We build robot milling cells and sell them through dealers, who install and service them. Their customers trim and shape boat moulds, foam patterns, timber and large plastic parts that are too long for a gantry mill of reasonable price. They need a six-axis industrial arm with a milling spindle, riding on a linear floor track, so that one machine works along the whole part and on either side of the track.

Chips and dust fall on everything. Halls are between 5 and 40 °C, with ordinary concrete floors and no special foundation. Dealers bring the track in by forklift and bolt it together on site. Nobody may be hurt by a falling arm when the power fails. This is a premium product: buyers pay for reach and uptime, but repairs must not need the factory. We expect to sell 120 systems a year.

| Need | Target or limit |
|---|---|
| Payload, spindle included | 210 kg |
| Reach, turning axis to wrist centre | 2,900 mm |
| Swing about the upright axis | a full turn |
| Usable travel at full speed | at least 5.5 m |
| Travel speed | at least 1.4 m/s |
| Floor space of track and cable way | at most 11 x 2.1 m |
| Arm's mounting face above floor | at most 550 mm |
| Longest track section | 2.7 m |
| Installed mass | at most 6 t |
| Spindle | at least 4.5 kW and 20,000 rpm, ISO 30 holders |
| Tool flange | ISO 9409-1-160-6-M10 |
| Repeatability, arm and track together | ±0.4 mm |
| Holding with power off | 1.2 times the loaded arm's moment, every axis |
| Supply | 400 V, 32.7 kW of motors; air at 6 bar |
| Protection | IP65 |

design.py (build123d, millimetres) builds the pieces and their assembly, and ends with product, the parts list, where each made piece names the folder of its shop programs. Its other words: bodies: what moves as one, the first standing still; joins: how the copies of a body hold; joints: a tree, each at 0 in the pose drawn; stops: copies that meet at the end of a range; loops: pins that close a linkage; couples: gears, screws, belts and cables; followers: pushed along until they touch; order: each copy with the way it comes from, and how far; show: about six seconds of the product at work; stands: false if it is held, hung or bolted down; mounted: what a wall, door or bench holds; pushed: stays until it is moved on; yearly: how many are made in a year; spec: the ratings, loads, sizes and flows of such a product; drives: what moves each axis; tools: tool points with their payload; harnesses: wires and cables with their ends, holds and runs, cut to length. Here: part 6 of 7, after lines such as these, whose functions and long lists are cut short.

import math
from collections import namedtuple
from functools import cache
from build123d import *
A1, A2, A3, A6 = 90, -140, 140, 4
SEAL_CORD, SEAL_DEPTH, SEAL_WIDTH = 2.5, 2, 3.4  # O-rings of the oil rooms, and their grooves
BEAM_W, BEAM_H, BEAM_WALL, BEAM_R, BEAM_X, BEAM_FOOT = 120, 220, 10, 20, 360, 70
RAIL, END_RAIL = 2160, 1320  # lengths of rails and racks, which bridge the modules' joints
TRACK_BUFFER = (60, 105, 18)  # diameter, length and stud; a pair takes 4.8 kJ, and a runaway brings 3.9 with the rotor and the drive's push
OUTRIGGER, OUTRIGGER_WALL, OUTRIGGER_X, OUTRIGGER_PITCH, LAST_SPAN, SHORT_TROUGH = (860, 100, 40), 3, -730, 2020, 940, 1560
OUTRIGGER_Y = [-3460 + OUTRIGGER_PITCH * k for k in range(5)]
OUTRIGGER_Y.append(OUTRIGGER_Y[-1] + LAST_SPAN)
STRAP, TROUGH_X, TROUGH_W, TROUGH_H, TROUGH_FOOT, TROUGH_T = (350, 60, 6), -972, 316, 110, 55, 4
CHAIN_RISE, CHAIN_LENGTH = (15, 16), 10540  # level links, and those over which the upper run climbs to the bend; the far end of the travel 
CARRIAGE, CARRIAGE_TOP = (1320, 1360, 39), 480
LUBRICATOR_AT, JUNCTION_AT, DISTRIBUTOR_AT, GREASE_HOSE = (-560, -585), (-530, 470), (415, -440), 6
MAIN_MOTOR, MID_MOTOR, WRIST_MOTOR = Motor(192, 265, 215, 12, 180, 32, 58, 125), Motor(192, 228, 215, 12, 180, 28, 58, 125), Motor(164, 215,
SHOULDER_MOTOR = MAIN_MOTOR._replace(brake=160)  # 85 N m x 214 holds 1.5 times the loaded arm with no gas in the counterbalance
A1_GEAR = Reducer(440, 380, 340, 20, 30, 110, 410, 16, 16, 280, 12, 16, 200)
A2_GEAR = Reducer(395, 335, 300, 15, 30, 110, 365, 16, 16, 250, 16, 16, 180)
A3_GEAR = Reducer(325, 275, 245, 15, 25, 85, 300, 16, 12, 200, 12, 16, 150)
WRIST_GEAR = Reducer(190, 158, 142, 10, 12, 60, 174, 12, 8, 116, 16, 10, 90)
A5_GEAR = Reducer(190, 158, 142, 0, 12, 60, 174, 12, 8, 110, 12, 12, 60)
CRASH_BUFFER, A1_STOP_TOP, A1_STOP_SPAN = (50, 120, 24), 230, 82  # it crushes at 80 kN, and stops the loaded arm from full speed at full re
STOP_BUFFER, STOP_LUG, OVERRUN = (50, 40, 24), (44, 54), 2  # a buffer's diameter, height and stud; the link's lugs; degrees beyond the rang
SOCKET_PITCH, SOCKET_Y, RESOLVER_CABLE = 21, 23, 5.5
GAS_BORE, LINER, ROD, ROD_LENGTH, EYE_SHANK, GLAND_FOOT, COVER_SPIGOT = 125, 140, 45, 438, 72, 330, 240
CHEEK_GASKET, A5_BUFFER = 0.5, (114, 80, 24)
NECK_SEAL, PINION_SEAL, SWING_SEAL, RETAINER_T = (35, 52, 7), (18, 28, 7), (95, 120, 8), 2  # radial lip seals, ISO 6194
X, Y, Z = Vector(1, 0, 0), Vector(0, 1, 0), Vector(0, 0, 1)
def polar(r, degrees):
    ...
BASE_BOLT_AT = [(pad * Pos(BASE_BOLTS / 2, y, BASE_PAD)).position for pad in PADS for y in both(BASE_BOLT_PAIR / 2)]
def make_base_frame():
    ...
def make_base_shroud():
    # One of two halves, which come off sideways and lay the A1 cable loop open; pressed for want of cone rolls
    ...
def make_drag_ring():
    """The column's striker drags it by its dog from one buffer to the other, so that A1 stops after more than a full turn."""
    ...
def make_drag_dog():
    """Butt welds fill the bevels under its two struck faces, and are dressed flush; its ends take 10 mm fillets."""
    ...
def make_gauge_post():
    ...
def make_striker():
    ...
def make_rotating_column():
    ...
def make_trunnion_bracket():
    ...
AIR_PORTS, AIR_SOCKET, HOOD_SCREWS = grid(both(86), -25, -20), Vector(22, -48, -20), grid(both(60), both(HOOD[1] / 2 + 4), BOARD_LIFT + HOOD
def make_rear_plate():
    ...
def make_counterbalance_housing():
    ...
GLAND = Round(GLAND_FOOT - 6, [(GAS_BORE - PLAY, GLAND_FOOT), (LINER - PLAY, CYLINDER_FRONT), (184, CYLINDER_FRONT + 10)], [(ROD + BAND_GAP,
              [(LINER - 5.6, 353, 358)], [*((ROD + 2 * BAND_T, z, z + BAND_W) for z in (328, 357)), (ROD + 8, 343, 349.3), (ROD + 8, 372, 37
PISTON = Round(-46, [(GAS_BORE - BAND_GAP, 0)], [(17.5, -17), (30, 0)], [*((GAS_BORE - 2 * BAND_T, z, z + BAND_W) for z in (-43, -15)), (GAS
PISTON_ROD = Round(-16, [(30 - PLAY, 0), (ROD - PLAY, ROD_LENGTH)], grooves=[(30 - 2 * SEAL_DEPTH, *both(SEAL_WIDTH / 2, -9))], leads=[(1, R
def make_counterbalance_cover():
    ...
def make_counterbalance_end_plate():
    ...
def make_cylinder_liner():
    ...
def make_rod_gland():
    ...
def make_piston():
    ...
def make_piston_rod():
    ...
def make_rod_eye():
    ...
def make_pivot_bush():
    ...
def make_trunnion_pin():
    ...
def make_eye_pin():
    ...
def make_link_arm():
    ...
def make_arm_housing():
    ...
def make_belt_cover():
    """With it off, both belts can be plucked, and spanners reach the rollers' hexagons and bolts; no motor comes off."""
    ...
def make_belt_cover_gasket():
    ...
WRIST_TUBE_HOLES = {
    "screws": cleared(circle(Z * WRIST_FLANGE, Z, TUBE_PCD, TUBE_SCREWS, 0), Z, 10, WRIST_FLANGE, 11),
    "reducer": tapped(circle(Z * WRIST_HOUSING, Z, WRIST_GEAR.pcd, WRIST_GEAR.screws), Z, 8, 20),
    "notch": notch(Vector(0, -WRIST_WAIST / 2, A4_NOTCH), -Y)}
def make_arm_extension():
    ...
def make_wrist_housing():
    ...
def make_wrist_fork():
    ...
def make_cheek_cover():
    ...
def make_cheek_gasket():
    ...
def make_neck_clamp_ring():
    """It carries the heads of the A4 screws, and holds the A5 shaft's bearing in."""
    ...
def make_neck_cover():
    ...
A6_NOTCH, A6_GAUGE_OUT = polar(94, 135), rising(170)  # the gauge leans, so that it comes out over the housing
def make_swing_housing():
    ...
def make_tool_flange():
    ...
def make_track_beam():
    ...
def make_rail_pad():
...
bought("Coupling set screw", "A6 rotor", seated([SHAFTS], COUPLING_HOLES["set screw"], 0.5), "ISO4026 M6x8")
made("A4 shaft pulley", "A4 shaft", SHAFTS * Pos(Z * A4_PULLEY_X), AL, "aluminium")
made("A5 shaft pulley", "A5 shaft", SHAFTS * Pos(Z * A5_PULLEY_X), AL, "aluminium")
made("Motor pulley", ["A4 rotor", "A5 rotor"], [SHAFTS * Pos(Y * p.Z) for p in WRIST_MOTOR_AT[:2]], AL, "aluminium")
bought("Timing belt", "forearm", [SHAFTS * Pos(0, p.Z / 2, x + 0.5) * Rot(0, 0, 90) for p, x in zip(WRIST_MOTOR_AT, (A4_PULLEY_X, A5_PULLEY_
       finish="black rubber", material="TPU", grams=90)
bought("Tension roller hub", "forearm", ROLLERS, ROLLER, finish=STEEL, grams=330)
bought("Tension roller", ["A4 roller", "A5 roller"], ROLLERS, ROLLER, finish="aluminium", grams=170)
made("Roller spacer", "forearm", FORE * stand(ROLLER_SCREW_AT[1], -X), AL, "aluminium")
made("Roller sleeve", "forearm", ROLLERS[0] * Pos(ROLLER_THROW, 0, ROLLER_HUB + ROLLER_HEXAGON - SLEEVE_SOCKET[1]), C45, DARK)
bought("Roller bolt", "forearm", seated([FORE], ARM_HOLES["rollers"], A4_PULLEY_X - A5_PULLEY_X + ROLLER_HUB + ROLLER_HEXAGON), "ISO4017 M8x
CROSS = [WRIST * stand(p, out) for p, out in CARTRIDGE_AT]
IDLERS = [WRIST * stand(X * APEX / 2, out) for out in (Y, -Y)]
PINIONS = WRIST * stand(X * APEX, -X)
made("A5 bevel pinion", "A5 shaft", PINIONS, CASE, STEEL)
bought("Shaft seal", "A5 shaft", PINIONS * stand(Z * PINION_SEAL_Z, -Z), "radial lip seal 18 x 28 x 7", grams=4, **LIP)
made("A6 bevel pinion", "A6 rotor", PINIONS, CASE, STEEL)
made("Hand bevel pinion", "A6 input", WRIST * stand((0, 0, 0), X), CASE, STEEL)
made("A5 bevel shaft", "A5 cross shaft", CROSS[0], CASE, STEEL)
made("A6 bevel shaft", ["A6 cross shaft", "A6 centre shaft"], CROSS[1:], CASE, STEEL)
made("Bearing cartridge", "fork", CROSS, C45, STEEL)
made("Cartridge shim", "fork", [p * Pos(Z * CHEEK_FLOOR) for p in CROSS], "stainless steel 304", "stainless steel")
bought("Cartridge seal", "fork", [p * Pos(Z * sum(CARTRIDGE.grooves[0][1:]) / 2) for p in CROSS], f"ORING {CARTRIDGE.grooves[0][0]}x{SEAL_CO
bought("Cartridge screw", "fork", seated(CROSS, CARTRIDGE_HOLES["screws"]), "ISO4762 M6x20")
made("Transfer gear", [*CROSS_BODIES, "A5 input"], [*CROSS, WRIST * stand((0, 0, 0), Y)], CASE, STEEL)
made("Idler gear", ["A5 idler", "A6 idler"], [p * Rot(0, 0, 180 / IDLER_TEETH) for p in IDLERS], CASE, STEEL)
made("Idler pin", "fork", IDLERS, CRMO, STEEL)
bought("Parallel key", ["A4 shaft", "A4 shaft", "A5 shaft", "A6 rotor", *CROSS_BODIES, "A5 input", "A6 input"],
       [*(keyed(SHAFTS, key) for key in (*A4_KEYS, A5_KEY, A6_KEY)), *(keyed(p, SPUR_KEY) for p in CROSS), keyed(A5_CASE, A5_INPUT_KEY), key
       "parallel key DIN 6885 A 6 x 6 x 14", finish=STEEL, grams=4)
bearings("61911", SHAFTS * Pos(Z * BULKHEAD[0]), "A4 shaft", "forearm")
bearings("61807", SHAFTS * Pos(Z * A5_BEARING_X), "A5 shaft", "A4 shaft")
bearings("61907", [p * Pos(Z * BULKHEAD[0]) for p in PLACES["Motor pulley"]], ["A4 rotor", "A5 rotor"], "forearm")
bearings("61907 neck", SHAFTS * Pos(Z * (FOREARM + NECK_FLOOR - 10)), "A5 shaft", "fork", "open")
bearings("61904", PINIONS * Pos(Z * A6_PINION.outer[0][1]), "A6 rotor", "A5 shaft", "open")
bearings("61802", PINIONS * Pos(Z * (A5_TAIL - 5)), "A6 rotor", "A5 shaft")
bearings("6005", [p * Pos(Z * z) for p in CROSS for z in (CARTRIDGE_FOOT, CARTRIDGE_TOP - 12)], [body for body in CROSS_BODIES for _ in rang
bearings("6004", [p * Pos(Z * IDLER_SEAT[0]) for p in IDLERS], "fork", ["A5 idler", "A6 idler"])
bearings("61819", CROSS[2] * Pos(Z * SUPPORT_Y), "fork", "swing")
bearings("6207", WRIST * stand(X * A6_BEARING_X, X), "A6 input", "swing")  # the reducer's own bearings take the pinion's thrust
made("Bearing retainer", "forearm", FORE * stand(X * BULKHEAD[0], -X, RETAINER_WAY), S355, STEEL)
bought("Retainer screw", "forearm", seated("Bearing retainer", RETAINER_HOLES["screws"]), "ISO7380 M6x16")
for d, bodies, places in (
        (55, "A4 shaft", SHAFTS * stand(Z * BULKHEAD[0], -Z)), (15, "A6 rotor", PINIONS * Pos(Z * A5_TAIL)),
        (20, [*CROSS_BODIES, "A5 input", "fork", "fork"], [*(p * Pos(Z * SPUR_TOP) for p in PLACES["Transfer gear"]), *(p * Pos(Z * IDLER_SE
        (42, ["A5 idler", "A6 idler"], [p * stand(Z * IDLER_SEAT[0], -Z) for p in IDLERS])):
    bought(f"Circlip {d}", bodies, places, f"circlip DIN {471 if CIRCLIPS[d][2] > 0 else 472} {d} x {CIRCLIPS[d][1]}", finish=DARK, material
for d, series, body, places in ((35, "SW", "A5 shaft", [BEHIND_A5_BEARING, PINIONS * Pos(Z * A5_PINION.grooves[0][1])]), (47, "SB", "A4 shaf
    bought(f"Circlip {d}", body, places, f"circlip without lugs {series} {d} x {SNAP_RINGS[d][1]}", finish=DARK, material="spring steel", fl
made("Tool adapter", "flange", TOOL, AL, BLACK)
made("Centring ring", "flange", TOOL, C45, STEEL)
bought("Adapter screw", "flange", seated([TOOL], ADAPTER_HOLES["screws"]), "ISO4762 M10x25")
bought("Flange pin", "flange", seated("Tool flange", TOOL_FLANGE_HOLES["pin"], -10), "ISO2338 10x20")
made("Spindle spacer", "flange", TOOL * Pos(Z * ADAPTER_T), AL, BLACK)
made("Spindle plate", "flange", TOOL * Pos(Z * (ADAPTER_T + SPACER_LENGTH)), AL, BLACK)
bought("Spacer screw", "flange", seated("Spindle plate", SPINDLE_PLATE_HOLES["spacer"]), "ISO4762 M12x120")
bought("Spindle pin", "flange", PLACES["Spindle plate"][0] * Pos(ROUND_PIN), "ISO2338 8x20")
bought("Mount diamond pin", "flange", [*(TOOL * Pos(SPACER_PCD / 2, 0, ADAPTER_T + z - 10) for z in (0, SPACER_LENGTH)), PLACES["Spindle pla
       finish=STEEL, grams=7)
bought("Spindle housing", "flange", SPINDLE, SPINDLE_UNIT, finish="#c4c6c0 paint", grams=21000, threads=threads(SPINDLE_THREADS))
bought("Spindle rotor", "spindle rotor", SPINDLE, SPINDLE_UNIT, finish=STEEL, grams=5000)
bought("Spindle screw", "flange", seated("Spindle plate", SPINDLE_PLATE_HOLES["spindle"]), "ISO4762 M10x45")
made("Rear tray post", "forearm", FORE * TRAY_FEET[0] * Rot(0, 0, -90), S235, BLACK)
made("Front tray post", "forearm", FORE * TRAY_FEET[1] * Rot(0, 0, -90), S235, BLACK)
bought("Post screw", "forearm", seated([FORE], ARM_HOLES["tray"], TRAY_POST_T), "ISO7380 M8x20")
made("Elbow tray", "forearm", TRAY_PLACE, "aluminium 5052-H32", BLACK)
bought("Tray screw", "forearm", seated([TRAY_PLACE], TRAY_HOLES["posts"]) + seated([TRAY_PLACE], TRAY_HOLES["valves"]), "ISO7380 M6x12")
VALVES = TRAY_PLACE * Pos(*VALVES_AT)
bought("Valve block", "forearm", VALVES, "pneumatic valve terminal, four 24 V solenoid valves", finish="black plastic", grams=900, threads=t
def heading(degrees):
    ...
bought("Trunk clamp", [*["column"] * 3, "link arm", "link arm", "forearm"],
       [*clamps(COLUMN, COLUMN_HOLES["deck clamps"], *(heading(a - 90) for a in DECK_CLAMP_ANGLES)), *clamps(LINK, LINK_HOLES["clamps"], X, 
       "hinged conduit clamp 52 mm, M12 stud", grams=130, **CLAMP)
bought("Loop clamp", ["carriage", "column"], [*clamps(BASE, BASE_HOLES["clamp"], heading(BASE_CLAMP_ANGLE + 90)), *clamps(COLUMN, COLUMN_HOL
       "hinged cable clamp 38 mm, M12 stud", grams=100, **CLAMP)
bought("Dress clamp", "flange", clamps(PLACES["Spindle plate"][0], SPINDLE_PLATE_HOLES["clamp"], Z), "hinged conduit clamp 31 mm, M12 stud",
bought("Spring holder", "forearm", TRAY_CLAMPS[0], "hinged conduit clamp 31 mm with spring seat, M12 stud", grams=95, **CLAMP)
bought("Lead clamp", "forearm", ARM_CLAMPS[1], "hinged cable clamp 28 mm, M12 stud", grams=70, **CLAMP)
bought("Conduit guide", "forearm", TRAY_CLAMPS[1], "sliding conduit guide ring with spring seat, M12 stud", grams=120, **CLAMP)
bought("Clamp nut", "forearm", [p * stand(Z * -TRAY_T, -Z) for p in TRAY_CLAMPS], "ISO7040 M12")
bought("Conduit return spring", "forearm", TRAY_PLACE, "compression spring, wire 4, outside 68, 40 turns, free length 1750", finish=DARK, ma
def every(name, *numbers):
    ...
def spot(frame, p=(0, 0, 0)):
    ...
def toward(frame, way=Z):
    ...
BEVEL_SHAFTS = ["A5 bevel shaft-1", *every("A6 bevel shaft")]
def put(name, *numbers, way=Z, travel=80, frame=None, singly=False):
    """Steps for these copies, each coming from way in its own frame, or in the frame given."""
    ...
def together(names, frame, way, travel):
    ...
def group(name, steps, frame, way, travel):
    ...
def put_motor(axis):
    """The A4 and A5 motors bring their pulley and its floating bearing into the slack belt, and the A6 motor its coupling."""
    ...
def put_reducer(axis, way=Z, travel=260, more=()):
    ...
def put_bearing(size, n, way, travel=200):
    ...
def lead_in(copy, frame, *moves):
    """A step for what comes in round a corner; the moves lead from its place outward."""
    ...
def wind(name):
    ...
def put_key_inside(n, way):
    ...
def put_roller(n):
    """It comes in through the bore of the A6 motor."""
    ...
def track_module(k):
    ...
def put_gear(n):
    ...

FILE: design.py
def bevel_cartridge(n):
    shaft = BEVEL_SHAFTS[n - 1]
    return put("Cartridge shim", n) + group(f"bevel cartridge {n}", [*put("Bearing cartridge", n), *put("Cartridge seal", n, way=-Z), *put_bearing("6005", 2 * n - 1, -Z), *put_bearing("6005", 2 * n, Z), *together([shaft], CROSS[n - 1], -Z, 120),
                                                                     *put_gear(n)], CROSS[n - 1], Z, 140)


TRACK_ORDER = [
    *(step for k in range(4) for step in track_module(k)),
    *put("Splice dowel"), {"put": every("Splice screw"), "path": [[0, -130, 0], [0, 0, 400]]}, *put("Splice nut"), *put("Floor anchor", travel=500), *put("Type plate"), *put("Earth screw", 1),
    *put("Guide rail", singly=True, travel=150), *put("End guide rail", travel=150), *put("Rail screw"), *put("Rack", singly=True), *put("End rack"), *put("Rack screw"),
    *put("Guide block", 2, 4, frame=WORLD, way=-Y, travel=4400), *put("Guide block", 1, 3, frame=WORLD, way=-Y, travel=3200), *put("Carriage leg", way=X), *put("Block screw"),
    *lead_in("Limit switch-1", LEGS[1], Y * 20, Z * 10, X * 300), *put("Switch screw"),
    *(step for n in range(1, 5) for step in group(f"end stop {n}", put("Buffer plate", n) + put("Track buffer", n), PLACES["Buffer plate"][n - 1], Z, 150)), *put("Buffer plate screw"),
    *put("Track cover", travel=200), *put("End cover", travel=200), *put("Cover screw", travel=25),
    *group("pinned carriage plate", [*put("Carriage plate"), *put("Base pin"), *put("Base diamond pin")], WORLD, Z, 200), *put("Carriage screw"), *put("Grease distributor"), *put("Fitting screw", 7, 8),
    *group("track drive", [*together(["Track gearbox", "Track gearbox input", "Track gearbox output"], WORLD, Z, 100), *put("Rack pinion", way=-Z), *put("Drive bracket"),
                           *put("Gearbox screw", travel=130), *put("Rack nozzle"), *put_motor("Track")], WORLD, -X, 400), *put("Drive bracket screw"),
    *put("Trough angle"), *put("Short trough angle"), *put("Trough screw", travel=130),
    *put("Energy chain lower run", travel=200), *put("Chain bracket", travel=200), *put("Chain bracket screw"), *put("Energy chain upper run", travel=200), *put("Chain screw"),
    *put("Chain anchor screw"), *put("Chain anchor nut", travel=30), *put("Earth screw", 2)]
COUNTERBALANCE_ORDER = [
    *put("Counterbalance housing"), *put("Gas coupling"),
    *group("gland", [*put("Rod gland"), *put("Gland seal", way=-Z), *put("Rod seal", way=-Z), *put("Rod wiper"), *wind("Rod guide band")], CYLINDER, Z, 80), *put("Gland screw"), *put("Cylinder liner", way=-Z, travel=500),
    *group("piston", [*put("Piston rod"), *put("Rod spigot seal", way=-Z), *put("Piston", way=-Z), *put("Piston screw, thread lock"), *put("Piston seal", way=-Z), *wind("Piston guide band")], CYLINDER, -Z, 750),
    *group("cylinder cover", [*put("Counterbalance cover"), *put("Cover seal"), *put("Liner seal"), *put("Gas valve"), *put("Breather filter")], CYLINDER, -Z, 80), *put("Cylinder cover screw"),
    *put("Eye stud, thread lock"), *put("Rod eye", way=X), *put("Pivot bush", 3), *put("End plate washer"), *put("Counterbalance end plate"), *put("End plate screw")]
PINION_ORDER = [
    *put("A5 bevel pinion"), *put("Neck clamp ring", way=-Z, travel=200), *put_bearing("61907 neck", 1, -Z), *put("Circlip 35", 2, travel=200), *put("Shaft seal"),
    *group("inner pinion", put("A6 bevel pinion") + put_bearing("61904", 1, Z), PINIONS, -Z, 250), *put_bearing("61802", 1, Z), *put("Circlip 15")]
WRIST_ORDER = [
    *put("Wrist housing"), *put_reducer("A4", more=put("Needle bearing HK3516", way=-Z)),
    *group("fork", [*put("Wrist fork"), *put("Neck shaft seal", way=-Z, travel=120), *put("Idler pin")], WRIST, X, 260), *group("pinions", PINION_ORDER, WRIST, X, 600), *put("A4 output screw", travel=450),
    *group("neck cover", [*put("Neck cover"), *put("Neck seal", way=-Z), *put("A5 buffer")], SHAFTS, Z, 350), *put("Neck screw"), *bevel_cartridge(1), *bevel_cartridge(2),
    *group("hand", [*put("Swing housing"), *put_bearing("61819", 1, Z), *put("Swing seal", way=-Z), *put("Wrist oil plug", 4),
                    *group("hand pinion", [*put("Hand bevel pinion"), *put_bearing("6207", 1, Z), *put("Parallel key", 9)], WRIST, X, 160), *put_reducer("A6"),
                    *put("Tool flange"), *put("A6 output screw"), *put("Flange pin"), *lead_in("A6 gauge cartridge-1", WRIST, A6_GAUGE_OUT * 80, Z * 80)], WRIST, X, 260),
    *bevel_cartridge(3), *put("Cartridge screw"), *put_reducer("A5", -Z, more=put_gear(4)), *put("A5 output screw", travel=120),
    *(step for n in (1, 2) for step in group(f"idler {n}", [*put("Idler gear", n), *put_bearing("6004", n, -Z), *put("Circlip 42", n)], IDLERS[n - 1], Z, 60)), *put("Circlip 20", 5, 6),
    *put("Cheek gasket"), *put("Cheek cover"), *put("Cheek screw"), *put("Cheek nose screw"), *put("A5 gauge cartridge"), *put("Wrist oil plug", 1, 2, 3), *put("Gauge cartridge", 4)]
FOREARM_ORDER = [
    *put("Arm housing"), *put_bearing("61911", 1, -Z), *put("Bearing retainer", travel=200), *put("Retainer screw", travel=200), *put_roller(1), *put_roller(2),
    *group("outer shaft", [*put("A4 drive shaft"), *put_bearing("61807", 1, -Z), *put("Circlip 47"), *put("Parallel key", 2)], SHAFTS, Z, 750), *put("Circlip 55", travel=200),
    *put_key_inside(1, -Z), *put("A4 shaft pulley", way=-Z, travel=200),
    *group("middle shaft", [*put("A5 drive shaft"), *put("Needle bearing HK2016", 1, way=-Z, travel=140), *put("Needle bearing HK2016", 2, travel=140)], SHAFTS, Z, 1100), *put("Circlip 35", 1, travel=200),
    *put_key_inside(3, -Z), *put("A5 shaft pulley", way=-Z, travel=200), *group("inner shaft", put("A6 drive shaft") + put("Parallel key", 4), SHAFTS, -Z, 1100),
    *({"put": [belt], "in_place": "threaded"} for belt in every("Timing belt")),
    *put("Stop buffer", 3, 4, travel=30), *put_reducer("A3", more=put("Oil plug", 5, 6)),
    *put("Arm extension", travel=500), *put("Extension screw", travel=250), *group("wrist", WRIST_ORDER, FORE, X, 150),
    *(step for n, p in enumerate(WRIST_TUBE_HOLES["screws"].points, 1) for step in lead_in(f"Wrist screw-{n}", SHAFTS, Z * 62, Vector(p.X, p.Y, 0))),
    *put("Gauge cartridge", 3), *put("Earth screw", 6), *(step for axis in ("A4", "A5", "A6") for step in put_motor(axis)),
    *put("Coupling set screw", travel=120), *put("Belt cover gasket"), *put("Belt cover"), *put("Belt cover screw"), *put_motor("A3")]
BASE_ORDER = [*put("Base frame"), *put("Loop clamp", 1, travel=200), *put("Earth screw", 3, travel=200), *put("Gauge post"), *put("Crash buffer", travel=30),
              *group("trailing stop", put("Drag ring") + put("Drag dog"), WORLD, Z, 80)]


def box_back(n, name):
    return [*put("Box gasket", n, way=-Z), *group(f"box lid {n}", put("Box lid", n) + put(f"{name} box grommet"), BOXES[n - 1], -Z, 80), *put("Box lid screw", *range(4 * n - 3, 4 * n + 1))]


BOX_ORDER = [
    *group("motor box", [*put("Motor connection box"), *put("Motor socket"), *put("Socket screw"), *box_back(1, "Motor")], BOXES[0], Z, 120),
    *group("data box", [*put("Data connection box"), *put("Round socket"), *put("Air bulkhead"), *box_back(2, "Data")], BOXES[1], Z, 120), *put("Box contact washer"), *put("Box screw", travel=120)]
PANEL_ORDER = [*put("Rear plate"), *put("Board standoff", way=-Z), *put("Air service unit"), *put("Air unit screw"), *put("Air unit nut"), *put("Board gasket"), *put("Resolver board"), *put("Board screw"),
               *put("Board cover"), *put("Board cover screw"), *put("Cable entry grommet")]
ARM_ORDER = [
    *put("Rotating column"), *put("Pivot bush", 1), *put("Trunnion bracket pin"), *put("Bracket diamond pin"), *put("Gauge cartridge", 1, 2), *put("Earth screw", 4, 5, travel=500), *put("Trunk clamp", 1, 2, 3), *put("Loop clamp", 2), *put("Striker", travel=100), *put_reducer("A1", more=put("Oil plug", 1, 2)),
    *group("base", BASE_ORDER, WORLD, -Z, 350), *put("A1 output screw", travel=250),
    *put("Stop buffer", 1, 2, travel=30), *put_reducer("A2", more=put("Oil plug", 3, 4)), *put_motor("A1"), *put_motor("A2"),
    {"group": "counterbalance", "steps": COUNTERBALANCE_ORDER}, *lead_in("@counterbalance", COLUMN, Z * 700), *lead_in("Trunnion pin-1", COLUMN, Y * 115, Z * 300),
    *lead_in("Trunnion screw, thread lock-1", COLUMN, Y * 115, Z * 300), *lead_in("Gas pressure switch-1", COLUMN, Y * 85, Z * 300),
    *group("trunnion bracket", [*put("Trunnion bracket"), *put("Pivot bush", 2)], COLUMN, -Y, 80), *put("Trunnion bracket screw"), *put("Trunnion pin", 2, travel=120), *put("Trunnion screw, thread lock", 2, travel=120),
    *group("link arm", [*put("Link arm"), *put("Trunk clamp", 4, 5)], LINK, Z, 400), *put("A2 output screw", travel=320), *put("Eye pin", travel=120), *put("Eye pin screw"), *put("Grease nipple", travel=50),
    *group("forearm", FOREARM_ORDER, FORE, Y, 200), *put("A3 output screw", travel=200)]

ORDER = [
    *TRACK_ORDER, *group("arm", ARM_ORDER, WORLD, Z, 300),
    *(step for name in ("Base washer", "Base bolt") for n, p in enumerate(BASE_BOLT_AT) for step in lead_in(f"{name}-{n + 1}", WORLD, Z * 90, Vector(p.X, p.Y, 0))),
    *together(["Lubricator pump", "Lubricator canister"], WORLD, Z, 100), *put("Junction box"), *put("Fitting screw", 1, 2, 3, 4, 5, 6, travel=420),
    *put("Trunk clamp", 6), *put("Lead clamp", travel=250), *put("Rear tray post"), *put("Front tray post"), *put("Post screw"),
    *group("tray", [*put("Elbow tray"), *put("Valve block", way=-Z), *put("Tray screw", 5, 6), *put("Spring holder"), *put("Conduit guide"), *put("Clamp nut")], TRAY_PLACE, Z, 120), *put("Tray screw", 1, 2, 3, 4), *put("Conduit return spring"),
    *group("adapter", put("Tool adapter") + put("Centring ring", way=-Z), TOOL, Z, 80), *put("Adapter screw"), *put("Mount diamond pin", 1), *put("Spindle spacer"), *put("Mount diamond pin", 2),
    *group("spindle plate", [*put("Spindle plate"), *put("Spindle pin"), *put("Mount diamond pin", 3), *put("Dress clamp")], TOOL, Z, 120), *put("Spacer screw", travel=220),
    *together(["Spindle housing", "Spindle rotor"], TOOL, Z, 100),     *(step for n, p in enumerate(SPINDLE_PLATE_HOLES["spindle"].points, 1) for step in lead_in(f"Spindle screw-{n}", TOOL, Z * -60, X * 4 * p.X)),  # from the side, between adapter and plate
    *BOX_ORDER, *group("rear panel", PANEL_ORDER, PANEL, Z, 120), *put("Rear plate screw"),
    *(step for n, side in ((1, Y), (2, -Y)) for step in lead_in(f"Base shroud-{n}", WORLD, side * 200 + Z * 3, side * 500 + X * 30)), *put("Shroud screw")]


def pose(seconds, track, a1, a2, a3, a4, a5, a6, turns):
    return {"move": {"Track": track, "A1": a1 - A1, "A2": a2 - A2, "A3": a3 - A3, "A4": a4, "A5": a5, "A6": a6 - A6, "Spindle": 360 * turns}, "seconds": seconds}


SHOW = [pose(1.6, 0, 0, -90, 100, 0, -10, 0, 2), pose(1, 0, 0, -55, 110, 0, -55, 0, 6), pose(1.6, -2200, 0, -55, 110, 0, -55, 0, 14),
        pose(0.8, -2200, 10, -45, 92, 35, -55, -40, 18), pose(1.4, -300, -10, -45, 92, -35, -55, 40, 25), pose(0.8, -300, 0, -90, 100, 0, -10, 0, 28), pose(1.4, 0, A1, A2, A3, 0, 0, A6, 29)]


# ================================================================ wiring inside
# The cabinet stands apart with the fuses, and every line starts there. Its stop button cuts the drives' contactors and the 24 V of the brakes, which then close.
#   400 V drives    A2 17.5 A, A3 and track 13 A, A1 8.5 A, A4 to A6 5.5 A, at rated torque and never all at once: "track motor" line, and "arm motors" line to the heavy-duty socket
#   400 V inverter  spindle, 10 A, with its thermistor: "spindle" line to the second round socket
#   24 V, 7 A       holding brakes, 1 A each: two cores in each motor cable
#   24 V, 2 A       resolver board and valve coils, with RS-485: "data" line to the first round socket; the board excites and reads the arm's six resolvers
#   24 V, 0.3 A     in the same line: the spindle's sensors (it starts only with a clamped tool, and releases only at rest), the air's pressure switch,
#                   and the counterbalance's, which stops the robot below 17 bar
#   24 V, 2 A       limit switches and grease pump: "carriage" line to the junction box; the track's resolver has a line of its own
#   air, 6 bar      red hose to the base, service unit on the column, valves under the tray (one is spare), the spindle's drawbar, sealing air and taper blast
#   earth, 16 mm2   to a screw on the track and, through the chain, to one on the carriage; 6 mm2 on from base to column to forearm; each motor also has its earth core
#   grease, 250 bar pump, distributor, four guide blocks and the rack, in braided hose for 400 bar; the longest line takes 30
LINK_PINS, RESOLVER_AXES = ["+24V", "GND", "RS485_A", "RS485_B"], list(REDUCERS)
VALVE_NETS, SWITCH_NETS, PUMP_NETS = ["COIL_1", "COIL_2", "COIL_0V", "COIL_3", "COIL_4"], ["SENSOR_24V", "LIMIT_NEAR", "SENSOR_0V", "HOME", "LIMIT_FAR"], ["PUMP_24V", "GREASE_LOW", "PUMP_0V"]
TOOL_NETS, AIR_NETS, GAS_NETS = ["TOOL_24V", "CLAMPED", "TOOL_0V", "RELEASED", "STANDSTILL"], ["AIR_24V", "AIR_OK"], ["GAS_24V", "GAS_OK", "GAS_0V"]
DATA_NETS = LINK_PINS + VALVE_NETS + TOOL_NETS + AIR_NETS + GAS_NETS
SWITCH_OUTPUT = 4  # IEC 60947-5-2: a pressure switch's normally open contact, so that lost pressure and a broken wire both read as a fault
POWER = {"Track": (13, 2.5, 15), "A1": (8.5, 1.5, 10), "A2": (17.5, 4, 13.5), "A3": (13, 2.5, 12), **dict.fromkeys(("A4", "A5", "A6"), (5.5, 1, 8.8)), "Spindle": (10, 1.5, 10)}  # amps, mm2, diameter
COLOURS = ["brown", "white", "blue", "black", "grey", "pink", "violet", "red", "green", "yellow", "grey-pink", "red-blue", "white-green", "brown-green", "white-yellow", "yellow-brown", "white-grey", "grey-brown", "white-pink"]


def resolver_pins(axis):
    """Three twisted pairs, and the screen's drain wire."""
    return [f"{axis}_EXC", "GND", *(f"{axis}_{winding}_{pole}" for winding in ("SIN", "COS") for pole in "PN"), "SCREEN"]


def signals(nets, first=1, amps=0.3):
    return [[net, str(first + k), str(k + 1), COLOURS[k], amps] for k, net in enumerate(nets)]


def m12_cores(nets):
    """From the base's data socket to a unit's M12 plug."""
    pins = [SWITCH_OUTPUT if net.endswith("_OK") else k + 1 for k, net in enumerate(nets)]
    return [[net, str(DATA_NETS.index(net) + 1), str(pin), COLOURS[pin - 1], 0.3] for net, pin in zip(nets, pins)]


def phases(name, first=1, far=1):
    """In the order of the M23 5+PE insert: U 1, V 2, earth on the leading third contact, brake or thermistor 4 and 5, W 6."""
    amps, section, _ = POWER[name]
    pair, load = ("PTC", 0.01) if name == "Spindle" else ("BRAKE", 1)
    u, v, w, earth = ((net, f"{colour} {section} mm2", amps * (net != "PE")) for net, colour in (("U", "black"), ("V", "brown"), ("W", "grey"), ("PE", "green-yellow")))
    cores = [u, v, earth, (f"{pair}+", "red", load), (f"{pair}-", "blue", load), w]
    return [[f"{name}_{net}", str(first + k), str(far + k), colour, current] for k, (net, colour, current) in enumerate(cores)]


def end(on, by, frame, at, out, angled=None, **words):
    return {"on": on, "by": by, "at": spot(frame, at), "out": toward(frame, out), **({"exit": toward(frame, angled)} if angled else {}), **words}


def held(name, n):
    place, (_, height) = PLACES[name][n - 1], CLAMPS[name]
    return {"by": f"{name}-{n}", "at": spot(place, Z * height), "along": toward(place, X)}


def breakout(frame, at, along):
    return {"at": spot(frame, at), "along": toward(frame, Vector(along).normalized())}


def via(frame, *points):
    return [spot(frame, p) for p in points]


def cable(kind, d, start, finish, cores=None):
    return {"kind": kind, "d": d, "from": start, "to": finish, **({"cores": cores} if cores else {})}


def motor_plug(axis, k, angled=None):
    motor, _, place = MOTORS[axis]
    return end(f"{axis} motor stator-1", ("M23 6", "M23 12")[k], place, motor_sockets(motor)[k], Y, angled, keyed="coded insert and label", **({} if k else {"amps": 28}))


def track_line(name, kind, cores, plug, run):
    """A line from the cabinet, over the floor and through the chain; run is its last stretch, on the carriage."""
    x, d = CHAIN_LINES[name]
    chain = [[TROUGH_X + x, *p] for p in [*LOWER_LINKS[8::8], *UPPER_LINKS[:3:-2]]]
    holds = {hold: {"by": f"Energy chain {half} run-1", "at": [TROUGH_X + x, y + 10, z], "along": [0, 1, 0]} for hold, half, (y, z) in (("fixed", "lower", LOWER_LINKS[0]), ("moving", "upper", UPPER_LINKS[0]))}
    holds["tie"] = {"by": "tape", "on": "Outrigger-1", "at": [TROUGH_X - 80 + 0.8 * x, OUTRIGGER_Y[0], BEAM_FOOT - OUTRIGGER[2] - d / 2], "along": [0, 1, 0]}  # a cable tie
    return {"name": f"{name.capitalize()} line", "ends": {"cabinet": {"by": "open", "at": [-560, -3920 + 0.8 * x, 24], "out": [-1, 0.2, 0]}, "plug": plug}, "holds": holds,
            "runs": [["cabinet", round(722 - 1.2 * x), "tie", 756, [TROUGH_X + 0.7 * x, -3200, 42], [TROUGH_X + 0.7 * x, -3020, 100], "fixed"], {"via": ["fixed", CHAIN_LENGTH, *chain, "moving"], "chain": True}, ["moving", *run, "plug"]],
            "cables": [cable(kind, d, "cabinet", "plug", cores)]}


def lead(name, kind, d, cores, start, finish, run):
    return {"name": name, "ends": {"a": start, "b": finish}, "runs": [["a", *run, "b"]], "cables": [cable(kind, d, "a", "b", cores)]}


def grease_line(name, k, first, clips, last, finish):
    """From outlet k of the distributor over the carriage plate, and down through its hole k."""
    clips, port, hole = [Vector(*p, CARRIAGE_TOP + GREASE_HOSE / 2) for p in clips], GREASE_PORTS[k], CARRIAGE_HOLES["grease lines"].points[k]
    start = end("Grease distributor-1", "fitting", PLACES["Grease distributor"][0], port, (Y * port.Y).normalized())
    line = [Vector(*start["at"][:2], CARRIAGE_TOP + GREASE_HOSE / 2), *clips, hole + Z * GREASE_HOSE / 2]
    holds = {f"clip {n}": {"by": "glue", "on": "Carriage plate-1", **breakout(WORLD, p, line[n + 1] - line[n - 1])} for n, p in enumerate(clips, 1)}  # bonded clips
    lengths = [first, *(math.ceil(1.005 * (b - a).length) for a, b in zip(clips, clips[1:]))]
    run = [*(word for pair in zip(lengths, holds) for word in pair), last, *(xyz(hole + Z * z) for z in (12, -CARRIAGE[2] - 8))]
    return {**lead(f"Grease line to {name}", "black braided PA12 high-pressure hose 6x3, 400 bar", GREASE_HOSE, None, start, finish, run), "holds": holds, "after": "Fitting screw-8"}


def earth_lug(n, out):
    place = PLACES["Earth screw"][n - 1]
    return end(f"Earth screw-{n}", "ring M8", WORLD, spot(place, Z * -LUG), out, row=toward(place))


EARTH, BLOCK_INLETS = [["PE", "1", "1", "green-yellow", 0]], [end(f"Guide block-{n}", "fitting", p, BLOCK_INLET, Z) for n, p in enumerate(PLACES["Guide block"], 1)]
INLETS = {name: (f"{piece}-{n}", by, PLACES[piece][n - 1]) for name, piece, n, by in (
    ("motors", "Motor socket", 1, "heavy-duty 36"), ("data", "Round socket", 1, "M23 19"), ("spindle", "Round socket", 2, "M23 6"), ("air", "Air bulkhead", 1, "fitting"))}
JUNCTION_PLUGS = [end("Junction box-1", by, JUNCTION, p, -X) for by, p in zip(("M12 8", "M12 4", "M12 5"), JUNCTION_SOCKETS)]
TRACK_LINES = [
    track_line("track motor", "6x2.5 screened chain cable grey", phases("Track"), motor_plug("Track", 0, X), [1190, [-1060, -200, 380], [-960, -620, 390]]),
    track_line("track resolver", "6x0.25 screened chain cable grey", signals([f"Track_{net}" for net in ("R1", "R2", "S1", "S3", "S2", "S4")], amps=0.05), motor_plug("Track", 1, X), [1290, [-1030, -200, 340], [-960, -700, 360]]),
    track_line("arm motors", "36x2.5 screened chain cable grey", [core for k, axis in enumerate(REDUCERS) for core in phases(axis, 6 * k + 1, 6 * k + 1)],
               end(*INLETS["motors"], Z * 26, Z, row=[0, 1, 0], amps=25), [680, [-990, 40, 440], [-850, -90, 530]]),
    track_line("carriage", "8x0.5 chain cable grey", signals(SWITCH_NETS + PUMP_NETS, amps=1.3), JUNCTION_PLUGS[0], [790, [-990, 120, 470], [-970, 200, 600], [-850, 400, 570]]),
    track_line("air", "red PU hose 20x13", None, end(*INLETS["air"], Z * 20, Z), [595, [-920, 90, 440], [-780, 45, 540]]),
    track_line("spindle", "6x2.5 screened chain cable grey", phases("Spindle"), end(*INLETS["spindle"], Z * 20, Z, amps=28), [470, [-890, 120, 440], [-770, 95, 540]]),
    track_line("data", "19x0.34 screened chain cable", signals(DATA_NETS), end(*INLETS["data"], Z * 20, Z), [415, [-860, 150, 440], [-760, 140, 540]]),
    track_line("earth", "1x16 chain cable grey", EARTH, earth_lug(2, -X), [420, [-865, 90, 391], [-770, -10, 460]]),
    {**lead("Track earth", "1x16 cable grey", CHAIN_LINES["earth"][1], EARTH, {"by": "open", "at": [-560, -3815, 5], "out": [-1, 0.4, 0]}, earth_lug(1, -Y), [790, [-660, -3650, 5], [-600, -3400, 5]]), "after": "Earth screw-1"},
    lead("Switch lead", "5x0.34 cable", 5.5, signals(SWITCH_NETS, amps=0.05), JUNCTION_PLUGS[2], end("Limit switch-1", "M12 5", LEGS[1], SWITCH_SOCKET, X), [425, [-750, 520, 470], [-730, 520, 290]]),
    lead("Pump lead", "3x0.5 cable", 5.5, signals(PUMP_NETS, amps=1.3), JUNCTION_PLUGS[1], end("Lubricator pump-1", "M12 4", PUMP_AT, PUMP_SOCKET, Y),
         [1105, [-740, 450, 500], [-660, 370, 492], [-570, 300, 496], [-575, 0, 486], [-590, -320, 500]]),
    lead("Grease hose", "black braided PA12 high-pressure hose 8x4, 400 bar", 8, None, end("Lubricator pump-1", "fitting", PUMP_AT, GREASE_OUTLET, X), end("Grease distributor-1", "fitting", PLACES["Grease distributor"][0], GREASE_INLET, -X),
         [860, [-100, -590, 490], [200, -530, 490]]),
    grease_line("block 1", 0, 225, [(255, -528), (0, -528), (-320, -484)], 550, BLOCK_INLETS[0]),
    grease_line("block 2", 1, 215, [(500, -270), (520, 0), (495, 290), (290, 495), (0, 520), (-290, 480)], 580, BLOCK_INLETS[1]),
    grease_line("block 3", 2, 0, [], 415, BLOCK_INLETS[2]),
    grease_line("block 4", 3, 195, [(512, -275), (532, 0), (525, 250)], 470, BLOCK_INLETS[3]),
    grease_line("rack", 4, 160, [(260, -506), (0, -506), (-310, -465)], 600, end("Rack nozzle-1", "fitting", PLACES["Rack nozzle"][0], NOZZLE_INLET, -Y))]

PLUG_EXITS = {"A1": (Z, X), "A2": (X, X + Z), "A3": (-X, -X), "A4": (X, X), "A5": (-X, -X), "A6": (X, X)}
TRUNK, DRESS = "conduit 39", "conduit 23"
ARM_HARNESS = {
    "name": "Arm", "after": "Spindle screw-4",
    "ends": {
        **{name: end(("Motor" if name == "motors" else "Data") + " connection box-1", by, place, Z * -12, -Z, drawn=piece, fitted_in_place=True, amps=25) for name, (piece, by, place) in INLETS.items() if name != "air"},
        "air": end(*INLETS["air"], Z * -16, -Z),
        **{f"{axis}{kind}": motor_plug(axis, k, exits[k].normalized()) for axis, exits in PLUG_EXITS.items() for k, kind in enumerate(("power", "resolver"))},
        **{f"J{k + 1}": {"board": "Resolver board-1", "ref": f"J{k + 1}", "keyed": "label and stepped lengths"} for k in range(7)},
        **{name: end("Air service unit-1", "fitting", PLACES["Air service unit"][0], p, -Z) for name, p in zip(("filter", "regulator"), AIR_PORTS)},
        **{name: end("Valve block-1", by, VALVES, p, Y) for (name, by), p in zip((("coils", "M12 5"), ("supply", "fitting"), *((f"{name} valve", "fitting") for name in SPINDLE_AIR)), VALVE_PORTS)},
        "air switch": end("Air service unit-1", "M12 4", PLACES["Air service unit"][0], AIR_SOCKET, -Z), "gas switch": end("Gas pressure switch-1", "M12 4", PLACES["Gas pressure switch"][0], Z * SWITCH_LENGTH, Z, keyed="label and stepped lengths"),
        **{f"earth {n}": earth_lug(n, toward(frame, out)) for n, frame, out in ((3, BASE, heading(-45)), (4, COLUMN, heading(130)), (5, COLUMN, heading(120)), (6, FORE, -X))},
        "tool": end("Spindle housing-1", "M23 6", SPINDLE, SPINDLE_SOCKET, Z, amps=28), "sensors": end("Spindle housing-1", "M12 5", SPINDLE, SENSOR_SOCKET, Z),
        **{name: end("Spindle housing-1", "fitting", SPINDLE, p, Y) for name, p in SPINDLE_AIR.items()}},
    "holds": {
        **{name: held("Trunk clamp", n + 1) for n, name in enumerate(("left", "front", "right", "lower", "upper", "arm"))}, "base": held("Loop clamp", 1), "under": held("Loop clamp", 2),
        "tray": held("Spring holder", 1), "hand": held("Dress clamp", 1), "side": held("Lead clamp", 1),
        **{f"entry {k + 1}": {"by": "Cable entry grommet-1", **breakout(HOOD_AT, p, Z)} for k, p in enumerate(ENTRY_AT)},
        **{f"{name} entry": {"by": f"{box} box grommet-1", **breakout(PLACES[f"{box} box grommet"][0], (x, 0, BOX_LID_T), -Z), "after": "Box screw-4"} for name, (box, x, _) in BOX_ENTRIES.items()},
        "pocket": breakout(COLUMN, (-345, 190, 378), (0, 2, 1)), "board": breakout(COLUMN, (-268, 140, 465), (-1, 0, 3)), "main": breakout(COLUMN, (-230, 245, 470), (2, 0, 1)),
        "wall": {"by": "glue", "on": "Rotating column-1", **breakout(COLUMN, (-250, 281, 600), Z)},  # a bonded clip
        "elbow": breakout(FORE, (355, 150, 186), (-8, 5, 1)), "rear": breakout(FORE, (-215, 170, 90), (-1, 0.5, -2))},
    "runs": [
        {"via": ["motors", 52, "motors entry", 438, *via(BASE, (-420, -110, 70), (-320, -230, 80)), "base"], "cover": "braid"},
        *([name, 48 if name == "air" else 52, f"{name} entry", length, *via(BASE, (-430, y, 70), (-360 - inset, 0, 70), (-290, -200, 85)), "base"] for name, length, y, inset in (("data", 638, 140, -20), ("spindle", 593, 95, 5), ("air", 550, 54, 25))),
        {"cover": "spiral", "via": [
            # The A1 loop's upper run is laid outside, along the shroud, so that it is not drawn tight round the reducer.
            "base", 2050, *via(BASE, *((*polar(360, a), 70) for a in (285, 325, 5, 43)), (*polar(385, 62), 170), *((*polar(405, a), 272) for a in (43, 10, -20))),
            "under", 402, *via(COLUMN, (-345, -20, 275), (-348, 100, 320)), "pocket"]},
        {"cover": TRUNK, "via": [
            "pocket", 365, *via(COLUMN, (-330, 300, 390), (-230, 370, 378)), "left", 322, *via(COLUMN, (50, 410, 376)),
            "front", 800, *via(COLUMN, (400, 230, 376), (460, 50, 376), (430, -120, 376)), "right", 1150, *via(COLUMN, (220, -420, 450), (350, -480, 660), (150, -465, 880)),
            "lower", 422, "upper", 1400, *via(FORE, (90, -490, -70), (150, -670, 70), (380, -590, 150), (500, -200, 180)), "arm", 183, "elbow"]},
        {"via": ["pocket", 145, "board"], "cover": "braid"}, *(["board", length, f"entry {k + 1}", 23, f"J{k + 1}"] for k, length in enumerate((155, 145, 135, 130, 130, 135, 145))),
        ["board", 205, *via(COLUMN, (-310, 205, 480)), "filter"], ["board", 220, *via(COLUMN, (-310, 60, 480)), "regulator"],
        ["board", 115, "air switch"], ["main", 145, "wall", 265, "gas switch"],
        {"via": ["pocket", 165, "main"], "cover": "braid"}, ["main", 235, "A1power"], ["main", 445, *via(COLUMN, (-230, 60, 600), (-190, 35, 690)), "A1resolver"],
        *(["main", length, *via(COLUMN, (-50, 258, 480), (95, 200, 500), (180, 160, 580)), name] for name, length in (("A2power", 660), ("A2resolver", 685))),
        {"via": ["elbow", 520, *via(FORE, (100, 150, 205), (-50, 136, 225)), "side", 131, "rear"], "cover": "spiral"}, ["elbow", 440, "coils"], ["elbow", 480, "supply"], *(["elbow", 480, f"{name} valve"] for name in SPINDLE_AIR),
        *(["rear", length, *via(FORE, low), name] for name, length, low in (
            ("A3power", 340, (-205, 210, -80)), ("A3resolver", 420, (-180, 240, -130)), ("A4power", 300, (-280, 165, 0)), ("A4resolver", 250, (-300, 160, 50)),
            ("A5power", 275, (-270, 140, -60)), ("A5resolver", 300, (-320, 150, -60)), ("A6power", 400, (-235, 150, -125)), ("A6resolver", 355, (-300, 160, -115)))),
        {"cover": DRESS, "via": ["elbow", 540, *via(TRAY_PLACE, (-25, 420, -10), (50, 480, 30), (125, 410, 47)), "tray", 3105,
                                 *via(TRAY_PLACE, *((x, y, 47) for x, y in ((125, 100), (125, -100), (125, -300), (80, -405), (-25, -450), (-130, -405), (-175, -300), (-175, -100), (-175, 100), (-175, 240), (-175, 390)))),
                                 *via(FORE, (800, 260, 130), (1100, 240, -80), (1350, 200, -100), (1520, 140, 70)), "hand"]},
        ["earth 3", 185, "base"], ["earth 4", 130, "pocket"], ["earth 5", 115, "pocket"], ["rear", 310, "earth 6"],
        ["hand", 430, *via(SPINDLE, (160, 10, 140), (200, -20, 250), (150, 0, 330)), "tool"], ["hand", 260, *via(SPINDLE, (145, 20, 190), (130, 25, 275)), "sensors"], *(["hand", length, name] for name, length in zip(SPINDLE_AIR, (260, 290, 310)))],
    "wires": [["PE", f"earth {n}.1", f"earth {n + 1}.1", "6 mm2 flex green-yellow"] for n in (3, 5)],
    "cables": [
        *(cable(f"6x{POWER[axis][1]} screened robot cable", POWER[axis][2], "motors", f"{axis}power", phases(axis, 6 * k + 1)) for k, axis in enumerate(REDUCERS)),
        *(cable("7x0.14 screened robot cable", RESOLVER_CABLE, f"J{k + 2}", f"{axis}resolver", signals(resolver_pins(axis), amps=0.05)) for k, axis in enumerate(RESOLVER_AXES)),
        cable("4x0.25 screened robot cable", RESOLVER_CABLE, "data", "J1", signals(LINK_PINS)),
        *(cable(f"{len(nets)}x0.25 robot cable", d, "data", name, m12_cores(nets))
          for name, nets, d in (("coils", VALVE_NETS, 4.7), ("sensors", TOOL_NETS, 4.7), ("air switch", AIR_NETS, 4.2), ("gas switch", GAS_NETS, 4.3))),
        cable("6x1.5 screened robot cable", POWER["Spindle"][2], "spindle", "tool", phases("Spindle")),
        *(cable("black PU hose 6x4", 6, *pair) for pair in (("air", "filter"), ("regulator", "supply"), *((f"{name} valve", name) for name in SPINDLE_AIR)))]}


def copies(name, piece):
    return [place * piece for place in PLACES[name]]


if __name__ == "__main__":
    assembly = Compound(children=[
        *copies("Track beam", make_track_beam()),  # Track beam
        *copies("Rail pad", make_rail_pad()),  # Rail pad
        *copies("Rack ledge", make_rack_ledge()),  # Rack ledge
        *copies("Sleeper", make_sleeper()),  # Sleeper
        *copies("End sleeper", make_end_sleeper()),  # End sleeper
        *copies("Floor plate", make_floor_plate()),  # Floor plate
        *copies("Floor anchor", floor_anchor()),  # Floor anchor
        *copies("Levelling stud", stud(24, 95)),  # Levelling stud
        *copies("Levelling lock nut", nut(24, 36, 12)),  # Levelling lock nut
        *copies("Levelling nut", nut(24, 36, 12)),  # Levelling nut
        *copies("Splice plate", make_splice_plate()),  # Splice plate
        *copies("Splice screw", cap_screw(20, 65)),  # Splice screw
        *copies("Splice nut", nut(20, 30, 18)),  # Splice nut
        *copies("Splice dowel", dowel(16, 40)),  # Splice dowel
        *copies("Beam end plate", make_beam_end_plate()),  # Beam end plate
        *copies("Type plate", make_type_plate()),  # Type plate
        *copies("Buffer plate", make_buffer_plate()),  # Buffer plate
        *copies("Buffer plate screw", cap_screw(16, 45)),  # Buffer plate screw
        *copies("Track buffer", buffer(*TRACK_BUFFER)),  # Track buffer
        *copies("Switch cam", make_switch_cam()),  # Switch cam
        *copies("Guide rail", guide_rail(RAIL)),  # Guide rail
        *copies("Rail screw", cap_screw(14, 40)),  # Rail screw
        *copies("Rack", rack(RAIL)),  # Rack
        *copies("End guide rail", guide_rail(END_RAIL)),  # End guide rail
        *copies("End rack", rack(END_RAIL)),  # End rack
        *copies("Rack screw", cap_screw(10, 45)),  # Rack screw
        *copies("Cover bow", make_cover_bow()),  # Cover bow
        *copies("End bow", make_end_bow()),  # End bow
        *copies("Track cover", make_track_cover()),  # Track cover
        *copies("End cover", make_end_cover()),  # End cover
        *copies("Cover screw", button_screw(8, 12)),  # Cover screw
        *copies("Outrigger", make_outrigger()),  # Outrigger
        *copies("Trough strap", make_trough_strap()),  # Trough strap
        *copies("Trough angle", make_trough_angle()),  # Trough angle
        *copies("Short trough angle", make_short_trough_angle()),  # Short trough angle
        *copies("Trough screw", button_screw(6, 12)),  # Trough screw
        *copies("Energy chain lower run", chain_run(LOWER_LINKS)),  # Energy chain lower run
        *copies("Energy chain upper run", chain_run(UPPER_LINKS)),  # Energy chain upper run
        *copies("Carriage plate", make_carriage_plate()),  # Carriage plate
        *copies("Carriage leg", make_carriage_leg()),  # Carriage leg
        *copies("Guide block", guide_block()),  # Guide block
        *copies("Block screw", cap_screw(12, 50)),  # Block screw
        *copies("Carriage screw", cap_screw(16, 45)),  # Carriage screw
        *copies("Drive bracket", make_drive_bracket()),  # Drive bracket
        *copies("Drive bracket screw", cap_screw(16, 50)),  # Drive bracket screw
        *copies("Track gearbox", track_gearbox()),  # Track gearbox
        *copies("Track gearbox input", gearbox_input()),  # Track gearbox input
        *copies("Track gearbox output", gearbox_output()),  # Track gearbox output
        *copies("Rack pinion", rack_pinion()),  # Rack pinion
        *copies("Gearbox screw", cap_screw(12, 90)),  # Gearbox screw
        *copies("Rack nozzle", grease_nozzle()),  # Rack nozzle
        *copies("Chain bracket", make_chain_bracket()),  # Chain bracket
        *copies("Chain bracket screw", cap_screw(10, 20)),  # Chain bracket screw
        *copies("Chain anchor screw", cap_screw(6, 20)),  # Chain anchor screw
        *copies("Chain screw", cap_screw(6, 16)),  # Chain screw
        *copies("Chain anchor nut", lock_nut(6, 10, 5.2, 1.8)),  # Chain anchor nut
        *copies("Earth screw", cap_screw(8, 16)),  # Earth screw
        *copies("Limit switch", limit_switch()),  # Limit switch
        *copies("Switch screw", cap_screw(6, 45)),  # Switch screw
        *copies("Lubricator pump", lubricator_pump()),  # Lubricator pump
        *copies("Lubricator canister", lubricator_canister()),  # Lubricator canister
        *copies("Junction box", junction_box()),  # Junction box
        *copies("Grease distributor", grease_distributor()),  # Grease distributor
        *copies("Fitting screw", cap_screw(8, 20)),  # Fitting screw
        *copies("Base frame", make_base_frame()),  # Base frame
        *copies("Base washer", plain_ring(39, 25.3, 3.4)),  # Base washer
        *copies("Base bolt", hex_bolt(24, 80, 36, 15)),  # Base bolt
        *copies("Base pin", dowel(20, 50)),  # Base pin
        *copies("Base diamond pin", diamond_pin(20, 50)),  # Base diamond pin
        *copies("Drag ring", make_drag_ring()),  # Drag ring
        *copies("Drag dog", make_drag_dog()),  # Drag dog
        *copies("Crash buffer", buffer(*CRASH_BUFFER)),  # Crash buffer
        *copies("Gauge post", make_gauge_post()),  # Gauge post
        *copies("Base shroud", make_base_shroud()),  # Base shroud
        *copies("Shroud screw", button_screw(6, 12)),  # Shroud screw
        *copies("Motor connection box", make_motor_connection_box()),  # Motor connection box
        *copies("Data connection box", make_data_connection_box()),  # Data connection box
        *copies("Box lid", make_box_lid()),  # Box lid
        *copies("Box gasket", make_box_gasket()),  # Box gasket
        *copies("Box lid screw", button_screw(4, 12)),  # Box lid screw
        *copies("Motor box grommet", box_entry("Motor")),  # Motor box grommet
        *copies("Data box grommet", box_entry("Data")),  # Data box grommet
        *copies("Box contact washer", plain_ring(11, 6.4, 0.7)),  # Box contact washer
        *copies("Box screw", cap_screw(6, 80)),  # Box screw
        *copies("Motor socket", motor_socket()),  # Motor socket
        *copies("Socket screw", cap_screw(4, 12)),  # Socket screw
        *copies("Round socket", round_socket()),  # Round socket
        *copies("Air bulkhead", air_bulkhead()),  # Air bulkhead
        *copies("Rotating column", make_rotating_column()),  # Rotating column
        *copies("Striker", make_striker()),  # Striker
        *copies("Rear plate", make_rear_plate()),  # Rear plate
        *copies("Rear plate screw", button_screw(8, 16)),  # Rear plate screw
        *copies("Air service unit", air_service_unit()),  # Air service unit
        *copies("Air unit screw", button_screw(6, 16)),  # Air unit screw
        *copies("Air unit nut", lock_nut(6, 10, 5.2, 1.8)),  # Air unit nut
        *copies("Resolver board", make_resolver_board()),  # Resolver board
        *copies("Board standoff", plain_ring(4.2, 3, 12)),  # Board standoff
        *copies("Board screw", cap_screw(3, 8)),  # Board screw
        *copies("Board gasket", make_board_gasket()),  # Board gasket
        *copies("Board cover", make_board_cover()),  # Board cover
        *copies("Board cover screw", cap_screw(3, 8)),  # Board cover screw
        *copies("Cable entry grommet", cable_entry()),  # Cable entry grommet
        *copies("Trunnion bracket", make_trunnion_bracket()),  # Trunnion bracket
        *copies("Trunnion bracket screw", cap_screw(20, 70)),  # Trunnion bracket screw
        *copies("Trunnion bracket pin", dowel(12, 40)),  # Trunnion bracket pin
        *copies("Bracket diamond pin", diamond_pin(12, 40)),  # Bracket diamond pin
        *copies("Counterbalance housing", make_counterbalance_housing()),  # Counterbalance housing
        *copies("Trunnion pin", make_trunnion_pin()),  # Trunnion pin
        *copies("Trunnion screw, thread lock", cap_screw(8, 90)),  # Trunnion screw, thread lock
        *copies("Counterbalance cover", make_counterbalance_cover()),  # Counterbalance cover
        *copies("Cylinder cover screw", cap_screw(10, 30)),  # Cylinder cover screw
        *copies("Gas valve", gas_valve()),  # Gas valve
        *copies("Breather filter", breather_filter()),  # Breather filter
        *copies("Gas coupling", gas_coupling()),  # Gas coupling
        *copies("Gas pressure switch", pressure_switch()),  # Gas pressure switch
        *copies("End plate washer", plain_ring(16, 8.4, 1.6)),  # End plate washer
        *copies("Counterbalance end plate", make_counterbalance_end_plate()),  # Counterbalance end plate
        *copies("End plate screw", button_screw(8, 20)),  # End plate screw
        *copies("Cylinder liner", make_cylinder_liner()),  # Cylinder liner
        *copies("Rod gland", make_rod_gland()),  # Rod gland
        *copies("Gland screw", cap_screw(8, 25)),  # Gland screw
        *copies("Piston", make_piston()),  # Piston
        *copies("Piston rod", make_piston_rod()),  # Piston rod
        *copies("Piston screw, thread lock", cap_screw(16, 70)),  # Piston screw, thread lock
        *copies("Eye stud, thread lock", stud(20, 60)),  # Eye stud, thread lock
        *copies("Rod eye", make_rod_eye()),  # Rod eye
        *copies("Pivot bush", make_pivot_bush()),  # Pivot bush
        *copies("Cover seal", o_ring(234.4, 3.5)),  # Cover seal
        *copies("Liner seal", o_ring(119.4, 3.5)),  # Liner seal
        *copies("Gland seal", o_ring(134.4, 3.5)),  # Gland seal
        *copies("Piston seal", groove_seal(PISTON.grooves[2], GAS_BORE)),  # Piston seal
        *copies("Rod seal", groove_seal(GLAND.inner_grooves[2], ROD)),  # Rod seal
        *copies("Rod spigot seal", o_ring(PISTON_ROD.grooves[0][0], SEAL_CORD)),  # Rod spigot seal
        *copies("Rod wiper", groove_seal(GLAND.inner_grooves[3], ROD)),  # Rod wiper
        *copies("Piston guide band", guide_band(PISTON.grooves[0][0], 1)),  # Piston guide band
        *copies("Rod guide band", guide_band(GLAND.inner_grooves[0][0], -1)),  # Rod guide band
        *copies("Link arm", make_link_arm()),  # Link arm
        *copies("Eye pin", make_eye_pin()),  # Eye pin
        *copies("Eye pin screw", cap_screw(8, 25)),  # Eye pin screw
        *copies("Grease nipple", grease_nipple()),  # Grease nipple
        *copies("Stop buffer", buffer(*STOP_BUFFER)),  # Stop buffer
        *copies("Arm housing", make_arm_housing()),  # Arm housing

        *copies("Belt cover gasket", make_belt_cover_gasket()),  # Belt cover gasket
        *copies("Belt cover", make_belt_cover()),  # Belt cover
        *copies("Belt cover screw", button_screw(4, 12)),  # Belt cover screw
        *copies("Arm extension", make_arm_extension()),  # Arm extension
        *copies("Extension screw", cap_screw(10, 210)),  # Extension screw
        *copies("Wrist housing", make_wrist_housing()),  # Wrist housing
        *copies("Wrist screw", cap_screw(10, 45)),  # Wrist screw
        *copies("Wrist fork", make_wrist_fork()),  # Wrist fork
        *copies("Cheek gasket", make_cheek_gasket()),  # Cheek gasket
        *copies("Cheek cover", make_cheek_cover()),  # Cheek cover
        *copies("Cheek screw", cap_screw(5, 20)),  # Cheek screw
        *copies("Cheek nose screw", button_screw(8, 25)),  # Cheek nose screw
        *copies("Neck clamp ring", make_neck_clamp_ring()),  # Neck clamp ring
        *copies("Neck shaft seal", lip_seal(*NECK_SEAL)),  # Neck shaft seal
        *copies("Neck cover", make_neck_cover()),  # Neck cover
        *copies("Neck screw", button_screw(5, 12)),  # Neck screw
        *copies("Neck seal", o_ring(141.2, 1.8)),  # Neck seal
        *copies("A5 buffer", plain_ring(*A5_BUFFER)),  # A5 buffer
        *copies("Swing housing", make_swing_housing()),  # Swing housing
        *copies("Swing seal", lip_seal(*SWING_SEAL)),  # Swing seal
        *copies("Tool flange", make_tool_flange()),  # Tool flange
        *copies("Track motor stator", motor_stator(MID_MOTOR)),  # Track motor stator
        *copies("Track motor rotor", motor_rotor(MID_MOTOR)),  # Track motor rotor
        *copies("Track motor brake", motor_brake(MID_MOTOR)),  # Track motor brake
        *copies("Track motor resolver", motor_resolver(MID_MOTOR)),  # Track motor resolver
        *copies("Track motor screw", cap_screw(12, 35)),  # Track motor screw
        *copies("A1 motor stator", motor_stator(MAIN_MOTOR)),  # A1 motor stator
        *copies("A1 motor rotor", motor_rotor(MAIN_MOTOR)),  # A1 motor rotor
        *copies("A1 motor brake", motor_brake(MAIN_MOTOR)),  # A1 motor brake
        *copies("A1 motor resolver", motor_resolver(MAIN_MOTOR)),  # A1 motor resolver
        *copies("A1 motor screw", cap_screw(12, 35)),  # A1 motor screw
        *copies("A2 motor stator", motor_stator(SHOULDER_MOTOR)),  # A2 motor stator
        *copies("A2 motor rotor", motor_rotor(SHOULDER_MOTOR)),  # A2 motor rotor
        *copies("A2 motor brake", motor_brake(SHOULDER_MOTOR)),  # A2 motor brake
        *copies("A2 motor resolver", motor_resolver(SHOULDER_MOTOR)),  # A2 motor resolver
        *copies("A2 motor screw", cap_screw(12, 35)),  # A2 motor screw
        *copies("A3 motor stator", motor_stator(MID_MOTOR)),  # A3 motor stator
        *copies("A3 motor rotor", motor_rotor(MID_MOTOR)),  # A3 motor rotor
        *copies("A3 motor brake", motor_brake(MID_MOTOR)),  # A3 motor brake
        *copies("A3 motor resolver", motor_resolver(MID_MOTOR)),  # A3 motor resolver
        *copies("A3 motor screw", cap_screw(12, 35)),  # A3 motor screw
        *copies("A4 motor stator", motor_stator(WRIST_MOTOR)),  # A4 motor stator
        *copies("A4 motor rotor", motor_rotor(WRIST_MOTOR)),  # A4 motor rotor
        *copies("A4 motor brake", motor_brake(WRIST_MOTOR)),  # A4 motor brake
        *copies("A4 motor resolver", motor_resolver(WRIST_MOTOR)),  # A4 motor resolver
        *copies("A4 motor screw", cap_screw(10, 30)),  # A4 motor screw
        *copies("A5 motor stator", motor_stator(WRIST_MOTOR)),  # A5 motor stator
        *copies("A5 motor rotor", motor_rotor(WRIST_MOTOR)),  # A5 motor rotor
        *copies("A5 motor brake", motor_brake(WRIST_MOTOR)),  # A5 motor brake
        *copies("A5 motor resolver", motor_resolver(WRIST_MOTOR)),  # A5 motor resolver
        *copies("A5 motor screw", cap_screw(10, 30)),  # A5 motor screw
        *copies("A6 motor stator", motor_stator(WRIST_MOTOR)),  # A6 motor stator
        *copies("A6 motor rotor", motor_rotor(WRIST_MOTOR)),  # A6 motor rotor
        *copies("A6 motor brake", motor_brake(WRIST_MOTOR)),  # A6 motor brake
        *copies("A6 motor resolver", motor_resolver(WRIST_MOTOR)),  # A6 motor resolver
        *copies("A6 motor screw", cap_screw(10, 30)),  # A6 motor screw
        *copies("A1 reducer case", reducer_case(A1_GEAR)),  # A1 reducer case
        *copies("A1 reducer output", reducer_output(A1_GEAR)),  # A1 reducer output
        *copies("A1 reducer input", reducer_input(A1_GEAR)),  # A1 reducer input
        *copies("A1 case screw", cap_screw(16, 55)),  # A1 case screw
        *copies("A1 case seal", o_ring(376, 2.5)),  # A1 case seal
        *copies("A2 reducer case", reducer_case(A2_GEAR)),  # A2 reducer case
        *copies("A2 reducer output", reducer_output(A2_GEAR)),  # A2 reducer output
        *copies("A2 reducer input", reducer_input(A2_GEAR)),  # A2 reducer input
        *copies("A2 case screw", cap_screw(16, 55)),  # A2 case screw
        *copies("A2 case seal", o_ring(331, 2.5)),  # A2 case seal
        *copies("A3 reducer case", reducer_case(A3_GEAR)),  # A3 reducer case
        *copies("A3 reducer output", reducer_output(A3_GEAR)),  # A3 reducer output
        *copies("A3 reducer input", reducer_input(A3_GEAR)),  # A3 reducer input
        *copies("A3 case screw", cap_screw(12, 45)),  # A3 case screw
        *copies("A3 case seal", o_ring(271, 2.5)),  # A3 case seal
        *copies("A4 reducer case", reducer_case(WRIST_GEAR)),  # A4 reducer case
        *copies("A4 reducer output", reducer_output(WRIST_GEAR)),  # A4 reducer output
        *copies("A4 reducer input", reducer_input(WRIST_GEAR)),  # A4 reducer input
        *copies("A4 case screw", cap_screw(8, 30)),  # A4 case screw
        *copies("A4 case seal", o_ring(154, 2.5)),  # A4 case seal
        *copies("A5 reducer case", reducer_case(A5_GEAR)),  # A5 reducer case
